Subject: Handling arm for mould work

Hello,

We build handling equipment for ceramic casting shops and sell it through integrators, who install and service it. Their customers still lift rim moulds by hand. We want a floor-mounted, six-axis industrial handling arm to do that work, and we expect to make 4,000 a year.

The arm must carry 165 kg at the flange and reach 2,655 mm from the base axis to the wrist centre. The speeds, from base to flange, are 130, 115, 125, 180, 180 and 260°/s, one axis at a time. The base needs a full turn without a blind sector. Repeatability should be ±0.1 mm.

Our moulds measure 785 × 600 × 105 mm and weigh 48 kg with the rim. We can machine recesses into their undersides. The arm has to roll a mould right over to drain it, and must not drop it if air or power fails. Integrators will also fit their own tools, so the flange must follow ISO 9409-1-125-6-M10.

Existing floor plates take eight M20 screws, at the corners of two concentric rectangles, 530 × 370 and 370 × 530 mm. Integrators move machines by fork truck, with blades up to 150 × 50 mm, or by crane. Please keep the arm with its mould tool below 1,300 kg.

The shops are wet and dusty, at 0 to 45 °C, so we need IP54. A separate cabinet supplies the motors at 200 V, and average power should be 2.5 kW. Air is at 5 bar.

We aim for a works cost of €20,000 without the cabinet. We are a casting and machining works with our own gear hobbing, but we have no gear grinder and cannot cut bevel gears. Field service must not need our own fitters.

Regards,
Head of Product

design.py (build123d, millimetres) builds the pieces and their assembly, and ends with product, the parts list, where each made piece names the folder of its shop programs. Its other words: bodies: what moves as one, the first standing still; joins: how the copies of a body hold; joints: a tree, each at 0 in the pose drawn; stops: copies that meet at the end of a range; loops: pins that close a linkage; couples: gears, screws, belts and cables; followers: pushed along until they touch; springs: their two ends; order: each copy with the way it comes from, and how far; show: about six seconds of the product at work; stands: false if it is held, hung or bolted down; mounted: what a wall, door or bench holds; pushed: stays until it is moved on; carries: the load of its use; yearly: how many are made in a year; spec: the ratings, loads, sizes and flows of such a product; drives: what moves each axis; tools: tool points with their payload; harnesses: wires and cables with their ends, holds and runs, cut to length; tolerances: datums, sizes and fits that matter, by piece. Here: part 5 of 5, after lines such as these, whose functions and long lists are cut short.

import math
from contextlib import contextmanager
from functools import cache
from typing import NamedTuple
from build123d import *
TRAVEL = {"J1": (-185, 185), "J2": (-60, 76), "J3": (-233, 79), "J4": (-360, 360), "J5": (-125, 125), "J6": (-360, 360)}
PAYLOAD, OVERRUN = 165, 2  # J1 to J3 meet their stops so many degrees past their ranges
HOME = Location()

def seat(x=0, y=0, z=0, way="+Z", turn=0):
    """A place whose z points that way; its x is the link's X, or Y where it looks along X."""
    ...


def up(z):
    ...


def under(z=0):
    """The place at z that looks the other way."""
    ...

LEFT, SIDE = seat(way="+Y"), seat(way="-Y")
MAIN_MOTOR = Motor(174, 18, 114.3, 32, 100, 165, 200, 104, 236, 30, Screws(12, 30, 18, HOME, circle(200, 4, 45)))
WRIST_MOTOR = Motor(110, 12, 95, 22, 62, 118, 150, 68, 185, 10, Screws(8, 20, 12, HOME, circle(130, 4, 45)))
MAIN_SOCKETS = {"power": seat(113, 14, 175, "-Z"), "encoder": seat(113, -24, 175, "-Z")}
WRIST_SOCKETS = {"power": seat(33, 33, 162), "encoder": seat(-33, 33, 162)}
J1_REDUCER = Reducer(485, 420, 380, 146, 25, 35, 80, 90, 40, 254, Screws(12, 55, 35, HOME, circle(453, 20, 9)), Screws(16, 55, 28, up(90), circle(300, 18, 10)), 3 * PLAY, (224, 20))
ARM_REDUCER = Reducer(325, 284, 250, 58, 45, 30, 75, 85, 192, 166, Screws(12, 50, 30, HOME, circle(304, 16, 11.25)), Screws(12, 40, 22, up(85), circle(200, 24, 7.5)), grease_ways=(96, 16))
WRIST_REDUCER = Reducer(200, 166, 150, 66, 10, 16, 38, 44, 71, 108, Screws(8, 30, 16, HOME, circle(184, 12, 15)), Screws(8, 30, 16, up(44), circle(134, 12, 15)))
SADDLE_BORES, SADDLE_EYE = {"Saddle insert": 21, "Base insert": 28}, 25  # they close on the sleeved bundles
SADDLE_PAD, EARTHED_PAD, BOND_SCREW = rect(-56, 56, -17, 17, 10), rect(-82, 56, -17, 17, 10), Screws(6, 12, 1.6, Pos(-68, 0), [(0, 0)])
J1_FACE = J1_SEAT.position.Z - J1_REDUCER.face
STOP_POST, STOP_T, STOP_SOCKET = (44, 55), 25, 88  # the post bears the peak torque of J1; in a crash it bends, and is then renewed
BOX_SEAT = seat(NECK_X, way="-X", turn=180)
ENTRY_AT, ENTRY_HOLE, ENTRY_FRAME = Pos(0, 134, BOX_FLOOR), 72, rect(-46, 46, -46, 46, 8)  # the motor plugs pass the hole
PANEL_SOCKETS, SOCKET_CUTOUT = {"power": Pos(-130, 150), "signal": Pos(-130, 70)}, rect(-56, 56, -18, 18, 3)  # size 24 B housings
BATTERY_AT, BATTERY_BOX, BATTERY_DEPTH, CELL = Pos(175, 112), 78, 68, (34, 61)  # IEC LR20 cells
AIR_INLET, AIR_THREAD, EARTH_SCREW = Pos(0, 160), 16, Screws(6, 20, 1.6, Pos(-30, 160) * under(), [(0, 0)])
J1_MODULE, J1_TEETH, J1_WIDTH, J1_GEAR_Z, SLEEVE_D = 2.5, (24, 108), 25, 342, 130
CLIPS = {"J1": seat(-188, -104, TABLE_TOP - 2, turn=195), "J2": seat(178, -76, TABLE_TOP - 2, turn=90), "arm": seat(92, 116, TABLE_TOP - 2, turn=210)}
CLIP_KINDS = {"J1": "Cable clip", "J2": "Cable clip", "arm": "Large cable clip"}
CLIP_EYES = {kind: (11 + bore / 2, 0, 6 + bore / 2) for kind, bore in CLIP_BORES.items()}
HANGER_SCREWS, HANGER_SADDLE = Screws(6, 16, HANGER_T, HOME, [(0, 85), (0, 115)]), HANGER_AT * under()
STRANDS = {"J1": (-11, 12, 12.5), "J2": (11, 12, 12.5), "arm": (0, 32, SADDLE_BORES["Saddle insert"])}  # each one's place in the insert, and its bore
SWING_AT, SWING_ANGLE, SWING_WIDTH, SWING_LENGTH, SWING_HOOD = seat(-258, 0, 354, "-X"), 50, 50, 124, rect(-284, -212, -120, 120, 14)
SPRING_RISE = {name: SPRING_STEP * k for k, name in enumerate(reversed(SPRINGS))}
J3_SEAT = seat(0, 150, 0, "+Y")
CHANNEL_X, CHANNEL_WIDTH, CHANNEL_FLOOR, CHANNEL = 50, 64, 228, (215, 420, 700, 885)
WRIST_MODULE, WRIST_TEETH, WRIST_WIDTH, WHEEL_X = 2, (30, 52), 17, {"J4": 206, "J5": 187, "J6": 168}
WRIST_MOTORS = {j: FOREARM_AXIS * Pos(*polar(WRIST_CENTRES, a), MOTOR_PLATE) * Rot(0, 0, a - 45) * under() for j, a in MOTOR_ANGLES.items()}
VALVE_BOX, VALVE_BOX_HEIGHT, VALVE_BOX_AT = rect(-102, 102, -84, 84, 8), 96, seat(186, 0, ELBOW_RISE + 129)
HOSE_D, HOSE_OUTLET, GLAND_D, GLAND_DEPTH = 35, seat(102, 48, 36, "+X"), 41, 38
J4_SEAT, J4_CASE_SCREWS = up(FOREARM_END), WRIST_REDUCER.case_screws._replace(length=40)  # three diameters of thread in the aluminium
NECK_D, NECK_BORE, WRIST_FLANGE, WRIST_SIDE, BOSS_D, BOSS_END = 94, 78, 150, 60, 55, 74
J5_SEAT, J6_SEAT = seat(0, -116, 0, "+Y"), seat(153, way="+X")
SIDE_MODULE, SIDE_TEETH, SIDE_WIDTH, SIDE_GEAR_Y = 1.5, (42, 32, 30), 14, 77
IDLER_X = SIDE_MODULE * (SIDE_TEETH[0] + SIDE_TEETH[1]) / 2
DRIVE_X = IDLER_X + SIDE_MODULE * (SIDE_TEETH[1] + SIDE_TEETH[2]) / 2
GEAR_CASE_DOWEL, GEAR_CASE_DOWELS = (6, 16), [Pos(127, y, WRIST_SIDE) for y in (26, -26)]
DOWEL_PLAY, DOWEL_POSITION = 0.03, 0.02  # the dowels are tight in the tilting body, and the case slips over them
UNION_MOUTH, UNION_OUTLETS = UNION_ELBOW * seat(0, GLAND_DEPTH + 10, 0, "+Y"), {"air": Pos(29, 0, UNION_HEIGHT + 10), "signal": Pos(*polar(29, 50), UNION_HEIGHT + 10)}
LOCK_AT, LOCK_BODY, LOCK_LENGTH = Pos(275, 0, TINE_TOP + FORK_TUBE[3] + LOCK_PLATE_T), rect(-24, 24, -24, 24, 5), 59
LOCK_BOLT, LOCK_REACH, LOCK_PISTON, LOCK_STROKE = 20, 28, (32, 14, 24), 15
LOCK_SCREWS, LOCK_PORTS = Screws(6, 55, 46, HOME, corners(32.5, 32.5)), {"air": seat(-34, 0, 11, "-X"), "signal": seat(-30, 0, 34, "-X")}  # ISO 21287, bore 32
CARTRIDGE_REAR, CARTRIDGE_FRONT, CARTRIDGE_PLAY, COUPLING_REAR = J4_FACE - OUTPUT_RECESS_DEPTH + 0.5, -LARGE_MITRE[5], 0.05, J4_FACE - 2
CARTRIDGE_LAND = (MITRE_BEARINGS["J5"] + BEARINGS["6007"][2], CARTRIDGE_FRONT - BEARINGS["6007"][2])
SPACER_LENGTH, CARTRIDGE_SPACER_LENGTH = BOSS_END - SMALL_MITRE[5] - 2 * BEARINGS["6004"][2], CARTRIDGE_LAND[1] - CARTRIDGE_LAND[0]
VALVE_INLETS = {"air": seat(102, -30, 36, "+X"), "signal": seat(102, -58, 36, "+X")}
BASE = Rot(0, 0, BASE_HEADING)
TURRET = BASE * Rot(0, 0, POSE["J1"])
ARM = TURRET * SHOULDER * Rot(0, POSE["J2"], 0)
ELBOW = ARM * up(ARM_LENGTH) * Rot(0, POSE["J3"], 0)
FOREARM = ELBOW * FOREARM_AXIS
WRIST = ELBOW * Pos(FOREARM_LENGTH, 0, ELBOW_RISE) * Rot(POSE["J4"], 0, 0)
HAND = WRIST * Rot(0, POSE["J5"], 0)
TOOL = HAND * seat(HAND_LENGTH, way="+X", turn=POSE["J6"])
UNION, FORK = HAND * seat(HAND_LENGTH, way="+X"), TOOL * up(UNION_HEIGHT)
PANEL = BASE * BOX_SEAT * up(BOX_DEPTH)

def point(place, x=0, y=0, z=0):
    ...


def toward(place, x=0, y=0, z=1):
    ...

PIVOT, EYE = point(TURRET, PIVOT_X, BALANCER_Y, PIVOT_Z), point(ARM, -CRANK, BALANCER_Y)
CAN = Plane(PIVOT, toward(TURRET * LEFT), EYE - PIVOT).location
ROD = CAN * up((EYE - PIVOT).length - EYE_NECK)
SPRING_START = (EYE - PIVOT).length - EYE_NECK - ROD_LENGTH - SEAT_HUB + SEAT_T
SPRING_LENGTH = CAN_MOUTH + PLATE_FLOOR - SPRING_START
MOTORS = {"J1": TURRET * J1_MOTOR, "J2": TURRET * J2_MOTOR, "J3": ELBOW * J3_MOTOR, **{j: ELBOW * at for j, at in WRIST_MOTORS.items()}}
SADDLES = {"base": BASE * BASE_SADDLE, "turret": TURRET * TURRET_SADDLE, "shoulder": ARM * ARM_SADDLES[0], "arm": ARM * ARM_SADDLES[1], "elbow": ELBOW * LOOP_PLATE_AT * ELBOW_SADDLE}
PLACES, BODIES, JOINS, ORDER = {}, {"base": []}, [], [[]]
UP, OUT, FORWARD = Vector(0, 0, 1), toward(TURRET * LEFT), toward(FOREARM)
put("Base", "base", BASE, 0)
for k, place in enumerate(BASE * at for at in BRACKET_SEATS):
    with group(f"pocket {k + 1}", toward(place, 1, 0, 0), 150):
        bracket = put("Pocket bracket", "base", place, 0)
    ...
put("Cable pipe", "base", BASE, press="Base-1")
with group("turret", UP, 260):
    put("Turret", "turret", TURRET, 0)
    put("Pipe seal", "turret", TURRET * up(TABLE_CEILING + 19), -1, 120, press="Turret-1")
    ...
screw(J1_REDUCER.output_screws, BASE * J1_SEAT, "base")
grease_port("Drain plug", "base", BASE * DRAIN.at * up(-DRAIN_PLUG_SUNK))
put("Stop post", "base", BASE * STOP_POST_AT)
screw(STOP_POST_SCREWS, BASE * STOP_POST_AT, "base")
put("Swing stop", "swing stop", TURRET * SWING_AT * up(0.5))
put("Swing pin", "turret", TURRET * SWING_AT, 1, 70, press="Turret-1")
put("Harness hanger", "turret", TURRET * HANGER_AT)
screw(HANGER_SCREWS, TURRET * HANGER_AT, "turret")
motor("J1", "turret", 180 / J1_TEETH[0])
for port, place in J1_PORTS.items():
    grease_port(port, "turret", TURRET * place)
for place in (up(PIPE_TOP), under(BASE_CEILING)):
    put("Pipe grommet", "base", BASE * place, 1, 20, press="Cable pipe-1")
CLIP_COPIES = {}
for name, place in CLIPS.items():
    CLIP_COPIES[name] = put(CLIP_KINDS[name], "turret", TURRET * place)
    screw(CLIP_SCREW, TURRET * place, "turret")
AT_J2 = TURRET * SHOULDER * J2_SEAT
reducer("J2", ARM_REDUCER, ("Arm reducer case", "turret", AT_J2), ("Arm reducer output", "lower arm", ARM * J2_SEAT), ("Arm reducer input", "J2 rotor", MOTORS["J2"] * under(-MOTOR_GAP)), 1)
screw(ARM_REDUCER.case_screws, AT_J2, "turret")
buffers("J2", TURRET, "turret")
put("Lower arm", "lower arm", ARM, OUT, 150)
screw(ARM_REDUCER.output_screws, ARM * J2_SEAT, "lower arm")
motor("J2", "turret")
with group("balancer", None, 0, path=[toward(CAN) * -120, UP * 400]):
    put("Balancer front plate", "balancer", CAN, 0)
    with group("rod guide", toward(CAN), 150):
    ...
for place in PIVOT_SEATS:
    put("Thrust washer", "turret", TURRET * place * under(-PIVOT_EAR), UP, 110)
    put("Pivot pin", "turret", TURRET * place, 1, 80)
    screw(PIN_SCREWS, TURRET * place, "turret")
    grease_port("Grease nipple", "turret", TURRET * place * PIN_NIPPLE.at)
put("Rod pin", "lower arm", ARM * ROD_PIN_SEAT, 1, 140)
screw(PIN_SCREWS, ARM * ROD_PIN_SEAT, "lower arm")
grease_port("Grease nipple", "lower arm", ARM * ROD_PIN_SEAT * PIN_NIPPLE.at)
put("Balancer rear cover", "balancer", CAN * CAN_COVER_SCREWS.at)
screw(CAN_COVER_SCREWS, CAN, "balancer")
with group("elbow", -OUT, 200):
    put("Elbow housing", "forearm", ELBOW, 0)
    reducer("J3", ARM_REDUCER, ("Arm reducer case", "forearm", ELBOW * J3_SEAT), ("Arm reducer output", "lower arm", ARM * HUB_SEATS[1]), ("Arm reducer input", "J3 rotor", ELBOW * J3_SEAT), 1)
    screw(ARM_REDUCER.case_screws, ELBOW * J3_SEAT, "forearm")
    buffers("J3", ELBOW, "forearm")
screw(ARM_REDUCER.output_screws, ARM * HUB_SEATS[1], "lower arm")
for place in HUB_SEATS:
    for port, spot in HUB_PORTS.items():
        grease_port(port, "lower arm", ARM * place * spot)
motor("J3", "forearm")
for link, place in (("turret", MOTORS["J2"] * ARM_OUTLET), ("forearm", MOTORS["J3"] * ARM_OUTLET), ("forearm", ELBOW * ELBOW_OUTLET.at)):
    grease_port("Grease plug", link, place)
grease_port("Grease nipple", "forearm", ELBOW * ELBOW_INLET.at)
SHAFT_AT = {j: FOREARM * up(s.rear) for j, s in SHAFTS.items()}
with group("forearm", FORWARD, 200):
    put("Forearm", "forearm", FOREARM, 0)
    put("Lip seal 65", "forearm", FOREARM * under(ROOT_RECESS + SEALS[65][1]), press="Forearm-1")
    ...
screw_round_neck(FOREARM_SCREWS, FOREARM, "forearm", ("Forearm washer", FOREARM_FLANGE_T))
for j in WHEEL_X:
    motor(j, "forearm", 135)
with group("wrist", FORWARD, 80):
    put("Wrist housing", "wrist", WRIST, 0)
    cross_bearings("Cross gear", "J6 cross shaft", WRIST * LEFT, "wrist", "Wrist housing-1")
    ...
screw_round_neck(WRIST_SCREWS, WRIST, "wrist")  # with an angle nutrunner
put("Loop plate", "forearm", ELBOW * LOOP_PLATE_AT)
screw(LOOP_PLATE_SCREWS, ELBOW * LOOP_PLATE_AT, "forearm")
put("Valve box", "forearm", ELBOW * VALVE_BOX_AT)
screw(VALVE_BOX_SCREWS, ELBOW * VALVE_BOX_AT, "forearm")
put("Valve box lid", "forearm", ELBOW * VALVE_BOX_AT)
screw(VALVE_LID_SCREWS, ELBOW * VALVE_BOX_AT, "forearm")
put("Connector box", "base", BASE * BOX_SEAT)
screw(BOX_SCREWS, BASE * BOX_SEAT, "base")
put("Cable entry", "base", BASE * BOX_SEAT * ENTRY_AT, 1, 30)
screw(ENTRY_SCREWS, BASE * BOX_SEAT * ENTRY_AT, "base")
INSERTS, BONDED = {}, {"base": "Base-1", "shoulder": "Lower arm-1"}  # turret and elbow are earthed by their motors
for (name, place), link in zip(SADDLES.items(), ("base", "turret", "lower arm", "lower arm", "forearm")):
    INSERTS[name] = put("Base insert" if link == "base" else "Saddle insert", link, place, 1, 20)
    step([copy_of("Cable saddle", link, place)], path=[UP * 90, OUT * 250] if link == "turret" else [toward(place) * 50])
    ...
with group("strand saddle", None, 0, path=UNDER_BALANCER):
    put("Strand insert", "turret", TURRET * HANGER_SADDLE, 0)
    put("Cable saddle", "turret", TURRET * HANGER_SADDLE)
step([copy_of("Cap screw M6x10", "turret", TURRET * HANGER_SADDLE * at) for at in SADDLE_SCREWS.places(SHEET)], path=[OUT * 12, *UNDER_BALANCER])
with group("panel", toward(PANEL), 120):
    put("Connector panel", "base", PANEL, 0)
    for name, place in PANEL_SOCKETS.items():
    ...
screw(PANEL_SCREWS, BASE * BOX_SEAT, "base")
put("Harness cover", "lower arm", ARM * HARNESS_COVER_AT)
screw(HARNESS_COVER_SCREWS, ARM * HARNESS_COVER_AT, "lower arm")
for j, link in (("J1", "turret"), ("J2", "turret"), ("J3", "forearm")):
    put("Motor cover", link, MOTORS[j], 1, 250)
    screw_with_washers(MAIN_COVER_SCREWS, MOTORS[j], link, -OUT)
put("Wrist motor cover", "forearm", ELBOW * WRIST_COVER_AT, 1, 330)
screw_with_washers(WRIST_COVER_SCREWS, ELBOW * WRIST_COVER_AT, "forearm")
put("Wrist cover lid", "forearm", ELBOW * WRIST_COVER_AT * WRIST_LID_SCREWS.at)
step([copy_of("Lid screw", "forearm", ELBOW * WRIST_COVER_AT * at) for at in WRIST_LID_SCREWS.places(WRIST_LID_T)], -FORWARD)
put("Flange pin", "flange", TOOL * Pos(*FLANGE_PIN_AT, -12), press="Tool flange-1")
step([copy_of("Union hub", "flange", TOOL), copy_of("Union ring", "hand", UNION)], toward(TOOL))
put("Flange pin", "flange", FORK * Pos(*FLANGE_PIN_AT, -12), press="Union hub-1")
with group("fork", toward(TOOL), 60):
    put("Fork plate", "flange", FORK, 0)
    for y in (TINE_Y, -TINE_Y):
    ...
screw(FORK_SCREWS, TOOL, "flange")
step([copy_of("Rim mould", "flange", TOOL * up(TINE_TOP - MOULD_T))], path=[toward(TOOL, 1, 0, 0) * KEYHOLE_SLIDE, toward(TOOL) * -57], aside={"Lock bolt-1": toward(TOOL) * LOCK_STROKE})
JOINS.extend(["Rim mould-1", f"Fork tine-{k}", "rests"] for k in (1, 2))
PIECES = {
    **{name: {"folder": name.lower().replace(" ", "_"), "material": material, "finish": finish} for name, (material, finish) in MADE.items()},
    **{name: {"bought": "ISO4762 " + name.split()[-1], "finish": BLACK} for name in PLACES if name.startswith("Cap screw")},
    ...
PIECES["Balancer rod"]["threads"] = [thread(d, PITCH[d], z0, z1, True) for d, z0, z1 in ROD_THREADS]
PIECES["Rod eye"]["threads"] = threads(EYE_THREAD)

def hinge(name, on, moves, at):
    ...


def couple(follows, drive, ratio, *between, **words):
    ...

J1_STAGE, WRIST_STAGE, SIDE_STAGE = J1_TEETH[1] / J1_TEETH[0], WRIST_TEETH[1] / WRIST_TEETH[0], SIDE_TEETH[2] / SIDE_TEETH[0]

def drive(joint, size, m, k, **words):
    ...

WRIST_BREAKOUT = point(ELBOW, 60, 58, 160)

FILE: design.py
def encoder_nets(joint):
    return ["SCREEN", "+5V", "0V", "BAT", "0V", f"{joint}_SD", f"{joint}_XSD"]


def wire_end(on, by, at, **words):
    return {"on": on, "by": by, "at": point(at), "out": toward(at), "row": toward(at, 1, 0, 0), **words}


def lead(frame, *points):
    return [point(frame, *p) for p in points]


def motor_ends(k, joint):
    main = joint < "J4"
    on, sockets = (f"Main motor brake-{k + 1}", MAIN_SOCKETS) if main else (f"Wrist motor brake-{k - 2}", WRIST_SOCKETS)
    ends = {f"{joint} {kind}": wire_end(on, plug, MOTORS[joint] * sockets[kind], keyed="axis label and length") for kind, plug in (("power", "M40 6" if main else "M17 6"), ("encoder", "M12 8"))}
    if not main:
        for end in ends.values():  # angled plugs, turned toward the free corner under the cover
            way = WRIST_BREAKOUT - end["at"]
            end["exit"] = (way - FORWARD * way.dot(FORWARD)).normalized()
            end["row"] = FORWARD.cross(end["exit"])
    return {**ends, f"{joint} header": {"board": "Junction board-1", "ref": joint, "keyed": "axis label"}}


def core(size, colour):
    return f"{size} mm2 PTFE flex 600 V {colour}"


def motor_wires(k, joint):
    size, amps = (10, 32) if joint < "J4" else (2.5, 11)
    cores = [("U", size, "brown", amps), ("V", size, "black", amps), ("W", size, "grey", amps), ("PE", size, "green-yellow", 0), ("BK1", 0.5, "white", 0.4), ("BK2", 0.5, "blue", 0.4)]
    return [[net if net == "PE" else f"{joint}_{net}", f"power.{6 * k + n}", f"{joint} power.{n}", core(mm2, colour), load] for n, (net, mm2, colour, load) in enumerate(cores, 1)]


def encoder_cable(joint):
    return {"kind": "7x0.14 screened PTFE torsion robot cable, three twisted pairs and drain", "d": 4.4, "from": f"{joint} header", "to": f"{joint} encoder",
            "cores": [[net, str(n), str(n), colour, 0.15 * (n > 1)] for n, (net, colour) in enumerate(zip(encoder_nets(joint), ("grey", "red", "black", "orange", "brown", "white", "blue")), 1)]}


def through_j1(x, z):
    """A strand hangs along the axis from the turret's arch to near the floor, 0.46 m, so J1 twists it 400 degrees a metre each way.
    Its cores, cables and hose lie loose in their sleeve, and at about 4.5 across they bear that."""
    dip = lead(BASE * Pos(0, -2 * x), (-150, 0, 108), (-105, 0, 56), (-50, 0, 32), (0, 0, 56), (16, 0, 120))
    return dip + lead(TURRET * HANGER_SADDLE, (x, 235, z), (x, 115, z))


LINK_NETS = ["SCREEN", *[net for joint in TRAVEL for net in encoder_nets(joint)[-2:]], "0V", "+5V"]
SLEEVE, MOTOR_LEADS = "grey conduit 34", ((1, "power", 12, {"cover": "sleeve"}), (2, "encoder", -12, {}))
CONDUIT_ENDS = [("turret", "out", -24), ("shoulder", "in", 24), ("shoulder", "out", -24), ("arm", "in", 24)]  # it stops short of the saddles, which grip the bundle itself
LEAD_LENGTHS = {"J1": (170, 180, 208), "J2": (170, 285, 320), "J3": (175, 330, 390), "J4": (180, 155, 145), "J5": (185, 210, 165), "J6": (195, 195, 150)}  # to the board, the motor, the encoder


def air_hose(start, end):
    return {"kind": "black PU hose 4x2.5", "d": 4, "from": start, "to": end}


def switch_cable(start, end):
    return {"kind": "3x0.25 robot cable", "from": start, "to": end, "cores": [[net, str(n), str(n), colour, 0.02] for n, (net, colour) in enumerate((("+24V", "brown"), ("LOCKED", "black"), ("VALVE_0V", "blue")), 1)]}

VALVE_MOUTH, GLAND_HOSE, GLAND_CABLE = ELBOW * VALVE_BOX_AT * HOSE_OUTLET * up(10), up(-GLAND_DEPTH), Pos(0, 6, -GLAND_DEPTH)
HARNESSES = [{
    "name": "Arm", "after": "Connector box-1",
    "ends": {**{name: wire_end("Connector panel-1", f"heavy-duty {pins}", PANEL * PANEL_SOCKETS[name] * under(-12), drawn=f"{name.capitalize()} socket-1", amps=amps, mm2=mm2, fitted_in_place=True)
                for name, pins, amps, mm2 in (("power", 39, 40, 10), ("signal", 24, 10, 2.5))},
             **{name: end for k, joint in enumerate(TRAVEL) for name, end in motor_ends(k, joint).items()},
             "link": {"board": "Junction board-1", "ref": "J7"},
             "earth": wire_end("Connector panel-1", "ring M6", PANEL * EARTH_SCREW.at * seat(way="-X"), row=-toward(PANEL)),
             **{f"{name} earth": wire_end(casting, "ring M6", SADDLES[name] * BOND_SCREW.at * seat(way="+Y"), row=toward(SADDLES[name])) for name, casting in BONDED.items()},
             "air in": wire_end("Air inlet-1", "fitting", PANEL * AIR_INLET * under(-14)),
             "air out": wire_end("Valve box-1", "fitting", ELBOW * VALVE_BOX_AT * VALVE_INLETS["air"] * up(10)),
             "valve": wire_end("Valve box-1", "M12 4", ELBOW * VALVE_BOX_AT * VALVE_INLETS["signal"] * up(10))},
    "holds": {"box": {"by": "Cable entry-1", "at": point(BASE * BOX_SEAT * ENTRY_AT, z=-7), "along": -toward(PANEL), "after": "Cable entry-1"},
              **{name: {"by": INSERTS[name], "at": point(at, z=SADDLE_EYE), "along": toward(at, 0, 1, 0), "after": f"Cable saddle-{k}"} for k, (name, at) in enumerate(SADDLES.items(), 1)},
              **{f"{name} clip": {"by": CLIP_COPIES[name], "at": point(TURRET * at, *CLIP_EYES[CLIP_KINDS[name]]), "along": toward(TURRET * at, 0, 1, 0)} for name, at in CLIPS.items()},
              **{f"{name} strand": {"by": "Strand insert-1", "at": point(TURRET * HANGER_SADDLE, x, 0, z), "along": UP, "after": "@strand saddle"} for name, (x, z, _) in STRANDS.items()},
              **{f"{name} {end}": {"at": point(SADDLES[name], 0, y, SADDLE_EYE), "along": toward(SADDLES[name], 0, 1, 0)} for name, end, y in CONDUIT_ENDS},
              "wrist motors": {"at": WRIST_BREAKOUT, "along": -FORWARD}},
    "runs": [
        {"via": ["power", 210, "box"], "cover": "ties"}, ["signal", 225, "box"], ["air in", 150, "box"], *[[f"{joint} header", lengths[0], "box"] for joint, lengths in LEAD_LENGTHS.items()],
        ["signal", 265, "link"], ["power", 105, "earth"], {"via": ["box", 125, "base"], "cover": "sleeve"}, ["box", 150, "base earth"], ["shoulder", 150, "shoulder earth"],
        *[{"via": ["base", 730, *through_j1(x, z), f"{name} strand"], "cover": "sleeve"} for name, (x, z, _) in STRANDS.items()],
        {"via": ["J1 strand", 350, *lead(TURRET, (-55, -21, 586), (-125, -30, 550), (-208, -58, 450)), "J1 clip"], "cover": "sleeve"},
        {"via": ["J2 strand", 335, *lead(TURRET, (40, -42, 586), (85, -60, 545), (125, -62, 430)), "J2 clip"], "cover": "sleeve"},
        {"via": ["arm strand", 315, *lead(TURRET, (28, 18, 592), (60, 36, 545), (82, 58, 450)), "arm clip"], "cover": "sleeve"},
        {"via": ["arm clip", 210, point(TURRET, 32, 205, 415), "turret"], "cover": "sleeve"},
        *[{"via": [f"{joint} clip", LEAD_LENGTHS[joint][k], point(MOTORS[joint], 150, y, 25), f"{joint} {kind}"], **words} for joint in ("J1", "J2") for k, kind, y, words in MOTOR_LEADS],
        *[{"via": [name, abs(y), f"{name} {end}"], "cover": "grey sleeve"} for name, end, y in CONDUIT_ENDS],
        {"via": ["turret out", 570, *lead(ARM, (-123, 310, -200), (-40, 315, -148), (-10, 312, -60), (-10, 305, 75)), "shoulder in"], "cover": SLEEVE},
        {"via": ["shoulder out", 708, *lead(ARM, (40, 285, 300), (CHANNEL_X, 254, 430), (CHANNEL_X, 254, 690), (CHANNEL_X, 285, 810)), "arm in"], "cover": SLEEVE},
        {"via": ["arm", 700, *lead(ARM, (80, 360, 1000), (160, 420, 1020), (280, 390, 990), (355, 270, 935)), "elbow"], "cover": "grey sleeve"},
        *[{"via": ["elbow", LEAD_LENGTHS["J3"][k], point(ELBOW, 270, 40, 55), point(MOTORS["J3"], 150, y, 25), f"J3 {kind}"], **words} for k, kind, y, words in MOTOR_LEADS],
        *[["elbow", 545, *lead(ELBOW, (305, -20, 110), (325, -105, 190), (390, -90, 330)), end] for end in ("air out", "valve")],
        {"via": ["elbow", 315, *lead(ELBOW, (270, 52, 120), (150, 52, 125)), "wrist motors"], "cover": "braid"},
        *[{"via": ["wrist motors", LEAD_LENGTHS[joint][k], f"{joint} {kind}"], **words} for joint in WRIST_MOTORS for k, kind, _, words in MOTOR_LEADS]],
    "wires": [*[wire for k, joint in enumerate(TRAVEL) for wire in motor_wires(k, joint)],
              *[["PE", f"power.{n}", f"{end}.1", core(10, "green-yellow")] for n, end in enumerate(("earth", "base earth", "shoulder earth"), 37)]],
    "cables": [*[encoder_cable(joint) for joint in TRAVEL],
               {"kind": "15x0.25 screened cable, seven twisted pairs and drain", "d": 8.4, "from": "signal", "to": "link",
                "cores": [[net, str(n), str(n), {"SCREEN": "grey", "0V": "black", "+5V": "red"}.get(net, "blue" if n % 2 else "white"), 0.9 if net[-1] == "V" else 0.05] for n, net in enumerate(LINK_NETS, 1)]},
               {"kind": "4x0.25 PTFE torsion robot cable", "d": 4.3, "from": "signal", "to": "valve",
                "cores": [["VALVE", "17", "4", "black", 0.1], ["VALVE_0V", "18", "3", "blue", 0.12], ["+24V", "19", "1", "brown", 0.02], ["LOCKED", "20", "2", "white", 0.02]]},
               air_hose("air in", "air out")],
}, {
    "name": "Battery", "after": "Junction board-1",
    "ends": {"cells": wire_end("Battery box-1", "lead", PANEL * BATTERY_AT * seat(-BATTERY_BOX / 2, 0, -50, "-X"), pitch=6), "board": {"board": "Junction board-1", "ref": "J8"}},
    "runs": [{"via": ["cells", 160, "board"], "cover": "twisted"}],
    "wires": [["+6V", "cells.1", "board.1", "AWG22 red", 0.01], ["0V", "cells.2", "board.2", "AWG22 black", 0.01]],
}, {
    "name": "Tool hose",
    "ends": {"valve": wire_end("Valve box-1", "fitting", VALVE_MOUTH * GLAND_HOSE), "terminals": wire_end("Valve box-1", "screw", VALVE_MOUTH * GLAND_CABLE, pitch=2),
             "union": wire_end("Union ring-1", "fitting", UNION * UNION_MOUTH * GLAND_HOSE), "slip ring": wire_end("Union ring-1", "lead", UNION * UNION_MOUTH * GLAND_CABLE, pitch=2)},
    "holds": {name: {"by": by, "at": point(at, z=-5), "along": toward(at)} for name, by, at in (("box", "Valve box-1", VALVE_MOUTH), ("hand", "Union ring-1", UNION * UNION_MOUTH))},
    "runs": [["valve", 33, "box"], ["terminals", 32, "box"], ["union", 33, "hand"], ["slip ring", 34, "hand"],
             {"via": ["box", 1640, *lead(ELBOW, (520, 80, 430), (660, 200, 450), (740, 350, 380), (810, 440, 250), (940, 400, 135), (1120, 260, 50)), "hand"], "cover": "conduit 26"}],
    "cables": [air_hose("valve", "union"), switch_cable("terminals", "slip ring")],
}, {
    "name": "Lock hose", "after": "@fork",
    "ends": {"union": wire_end("Union hub-1", "fitting", TOOL * UNION_OUTLETS["air"]), "cylinder": wire_end("Lock cylinder-1", "fitting", TOOL * LOCK_AT * LOCK_PORTS["air"])},
    "runs": [["union", 305, point(TOOL, 80, 0, 170), "cylinder"]],
    "cables": [air_hose("union", "cylinder")],
}, {
    "name": "Lock switch", "after": "@fork",
    "ends": {"union": wire_end("Union hub-1", "M8 3", TOOL * UNION_OUTLETS["signal"]), "switch": wire_end("Lock cylinder-1", "lead", TOOL * LOCK_AT * LOCK_PORTS["signal"], pitch=2)},
    "runs": [["union", 310, point(TOOL, 70, 18, 190), "switch"]],
    "cables": [switch_cable("union", "switch")],
}]


product = {
    "name": "Six-axis industrial robot arm, 165 kg payload",
    "yearly": 4000,
    "pieces": PIECES,
    "bodies": BODIES,
    "joins": JOINS,
    "joints": [
        hinge("J1", "base", "turret", TURRET * up(J1_FACE + 50)),
        hinge("J2", "turret", "lower arm", AT_J2),
        hinge("J3", "lower arm", "forearm", ELBOW * J3_SEAT),
        hinge("J4", "forearm", "wrist", FOREARM * J4_SEAT),
        hinge("J5", "wrist", "hand", WRIST * LEFT),
        hinge("J6", "hand", "flange", HAND * J6_SEAT),
        *[hinge(body, on, body, at) for body, on, at in (
            ("J1 centre gear", "turret", TURRET * up(J1_GEAR_Z)), ("J1 rotor", "turret", MOTORS["J1"]), ("J2 rotor", "turret", MOTORS["J2"]), ("J3 rotor", "forearm", MOTORS["J3"]),
            *[(f"{j} rotor", "forearm", MOTORS[j] * under()) for j in WHEEL_X], *[(f"{j} shaft", "forearm", SHAFT_AT[j]) for j in WHEEL_X],
            ("J5 input", "hand", WRIST * J5_SEAT), ("J6 cross shaft", "hand", WRIST * LEFT * up(WRIST_SIDE)), ("J6 idler", "hand", HAND * LEFT * Pos(IDLER_X, 0, SIDE_GEAR_Y)),
            ("J6 drive gear", "hand", HAND * LEFT * Pos(DRIVE_X, 0, WRIST_SIDE)), ("J6 input", "hand", HAND * J6_SEAT))],
        {**hinge("swing stop", "turret", "swing stop", TURRET * SWING_AT * up(STOP_T / 2)), "range": [-SWING_ANGLE, SWING_ANGLE]},
        {**hinge("balancer swing", "turret", "balancer", CAN * seat(way="+X")), "range": [-30, 18]},
        {"name": "balancer stroke", "type": "slide", "on": "balancer", "moves": "balancer rod", "at": point(ROD), "axis": toward(ROD), "range": [-8, 200]},
        {"name": "mould lock", "type": "slide", "on": "flange", "moves": "lock bolt", "at": point(TOOL * LOCK_AT), "axis": toward(TOOL), "range": [0, LOCK_STROKE]},
    ],
    # The balancer's two ranges are set by J2, through this loop.
    "loops": [{"between": ["balancer rod", "lower arm"], "at": EYE, "axis": OUT}],
    "followers": [{"joint": "swing stop", "between": ["Swing stop-1", "Stop post-1"], "pushed": True}],
    "stops": [{"joint": "swing stop", "at": side * SWING_ANGLE, "between": ["Swing stop-1", "Turret-1"]} for side in (-1, 1)],
    "springs": [{"copy": f"{coil}-1", "from": ["balancer rod", point(CAN, z=SPRING_START + rise)], "to": ["balancer", point(CAN, z=SPRING_START + rise + SPRING_LENGTH)]} for coil, rise in SPRING_RISE.items()],
    "couples": [
        couple("J1 centre gear", "J1", J1_REDUCER.ratio, "J1 reducer input-1", "J1 reducer output-1", unit=True),
        couple("J1 rotor", "J1 centre gear", -J1_STAGE, "J1 pinion-1", "Centre gear-1"),
        couple("J2 rotor", "J2", -ARM_REDUCER.ratio, "Arm reducer input-1", "Arm reducer output-1", unit=True),
        couple("J3 rotor", "J3", ARM_REDUCER.ratio, "Arm reducer input-2", "Arm reducer output-2", unit=True),
        couple("J4 shaft", "J4", -WRIST_REDUCER.ratio, "J4 reducer input-1", "J4 reducer output-1", unit=True),
        couple("J4 rotor", "J4 shaft", -WRIST_STAGE, "J4 pinion-1", "J4 wheel-1"),
        couple("J5 input", "J5", WRIST_REDUCER.ratio, "Wrist reducer input-2", "J5 reducer output-1", unit=True),
        couple("J5 shaft", "J5 input", -(WRIST_REDUCER.ratio + 1) / WRIST_REDUCER.ratio, "Large mitre gear-1", "Large mitre gear-2"),
        couple("J5 rotor", "J5 shaft", -WRIST_STAGE, "J5 pinion-1", "J5 wheel-1"),
        couple("J6 input", "J6", -WRIST_REDUCER.ratio, "Wrist reducer input-1", "J6 reducer output-1", unit=True),
        couple("J6 drive gear", "J6 input", -1, "Small mitre gear-2", "Small mitre gear-4"),
        couple("J6 idler", "J6 drive gear", -SIDE_TEETH[2] / SIDE_TEETH[1], "Idler gear-1", "Drive gear-1"),
        couple("J6 cross shaft", "J6 idler", -SIDE_TEETH[1] / SIDE_TEETH[0], "Cross gear-1", "Idler gear-1"),
        couple("J6 shaft", "J6 cross shaft", 1, "Small mitre gear-3", "Small mitre gear-1"),
        couple("J6 rotor", "J6 shaft", -WRIST_STAGE, "J6 pinion-1", "J6 wheel-1"),
    ],
    "drives": [drive("J1", "Main", MAIN_MOTOR, 1), drive("J2", "Main", MAIN_MOTOR, 2), drive("J3", "Main", MAIN_MOTOR, 3),
               drive("J4", "Wrist", WRIST_MOTOR, 1), drive("J5", "Wrist", WRIST_MOTOR, 2, **{"with": "J4"}), drive("J6", "Wrist", WRIST_MOTOR, 3, **{"with": "J5"}),  # J6 with J4 too
               {"joint": "mould lock", "by": ["Lock cylinder-1", "Lock bolt-1"], "rated": 180, "peak": 180, "speed": 100}],  # 5 bar on 490 mm2, less the spring
    "tools": [{"on": "Tool flange-1", "at": point(TOOL), "payload_kg": PAYLOAD}],
    "carries": [{"on": ["Tool flange-1"], "newtons": round(9.81 * PAYLOAD)}],
    "harnesses": HARNESSES,
    "tolerances": {piece: {"features": [{"at": point(frame * at, z=z), "position": DOWEL_POSITION} for at in GEAR_CASE_DOWELS]} for piece, frame, z in (("Gear case", HOME, 4), ("Tilting body", LEFT, -4))} | {
        "Bearing cartridge": {"features": [{"at": [29.5, 0, z], "place": 0.02} for z in (CARTRIDGE_LAND[0] + CARTRIDGE_PLAY, CARTRIDGE_LAND[1])]},
        "Cartridge spacer": {"features": [{"at": [19, 0, CARTRIDGE_SPACER_LENGTH], "place": 0.02}]}},
    "order": ORDER[0],
    "show": [{"move": {"J2": 16, "J3": -50, "J5": 34}, "seconds": 1.1},
             {"move": {"J1": -60, "J2": 52, "J3": -78, "J5": 26, "J6": 110}, "seconds": 1.4},
             {"move": {"J1": 10, "J2": 5, "J3": -25, "J4": 30, "J5": 0, "J6": 60}, "seconds": 1.3},
             {"move": {"J1": 130, "J2": 45, "J3": -30, "J4": 0, "J5": -15, "J6": 110}, "seconds": 1.6},
             {"move": {"J1": 0, "J2": 0, "J3": 0, "J5": 0, "J6": 0}, "seconds": 1.7}],
    "stands": False,
    "mounted": ["Base-1"],  # eight M20, inside a fence with an interlocked gate
    "spec": {"grams": 1165000, "volts": 200, "watts": 2500, "ip": 54, "celsius": [0, 45], "mates": [["Tool flange-1", "PCD 125"]],
             "flows": [{"of": "air", "bar": 5, "in": point(PANEL * AIR_INLET, z=18), "out": point(TOOL * LOCK_AT * LOCK_PORTS["air"], z=-8), "bore": 2.5}]},
}
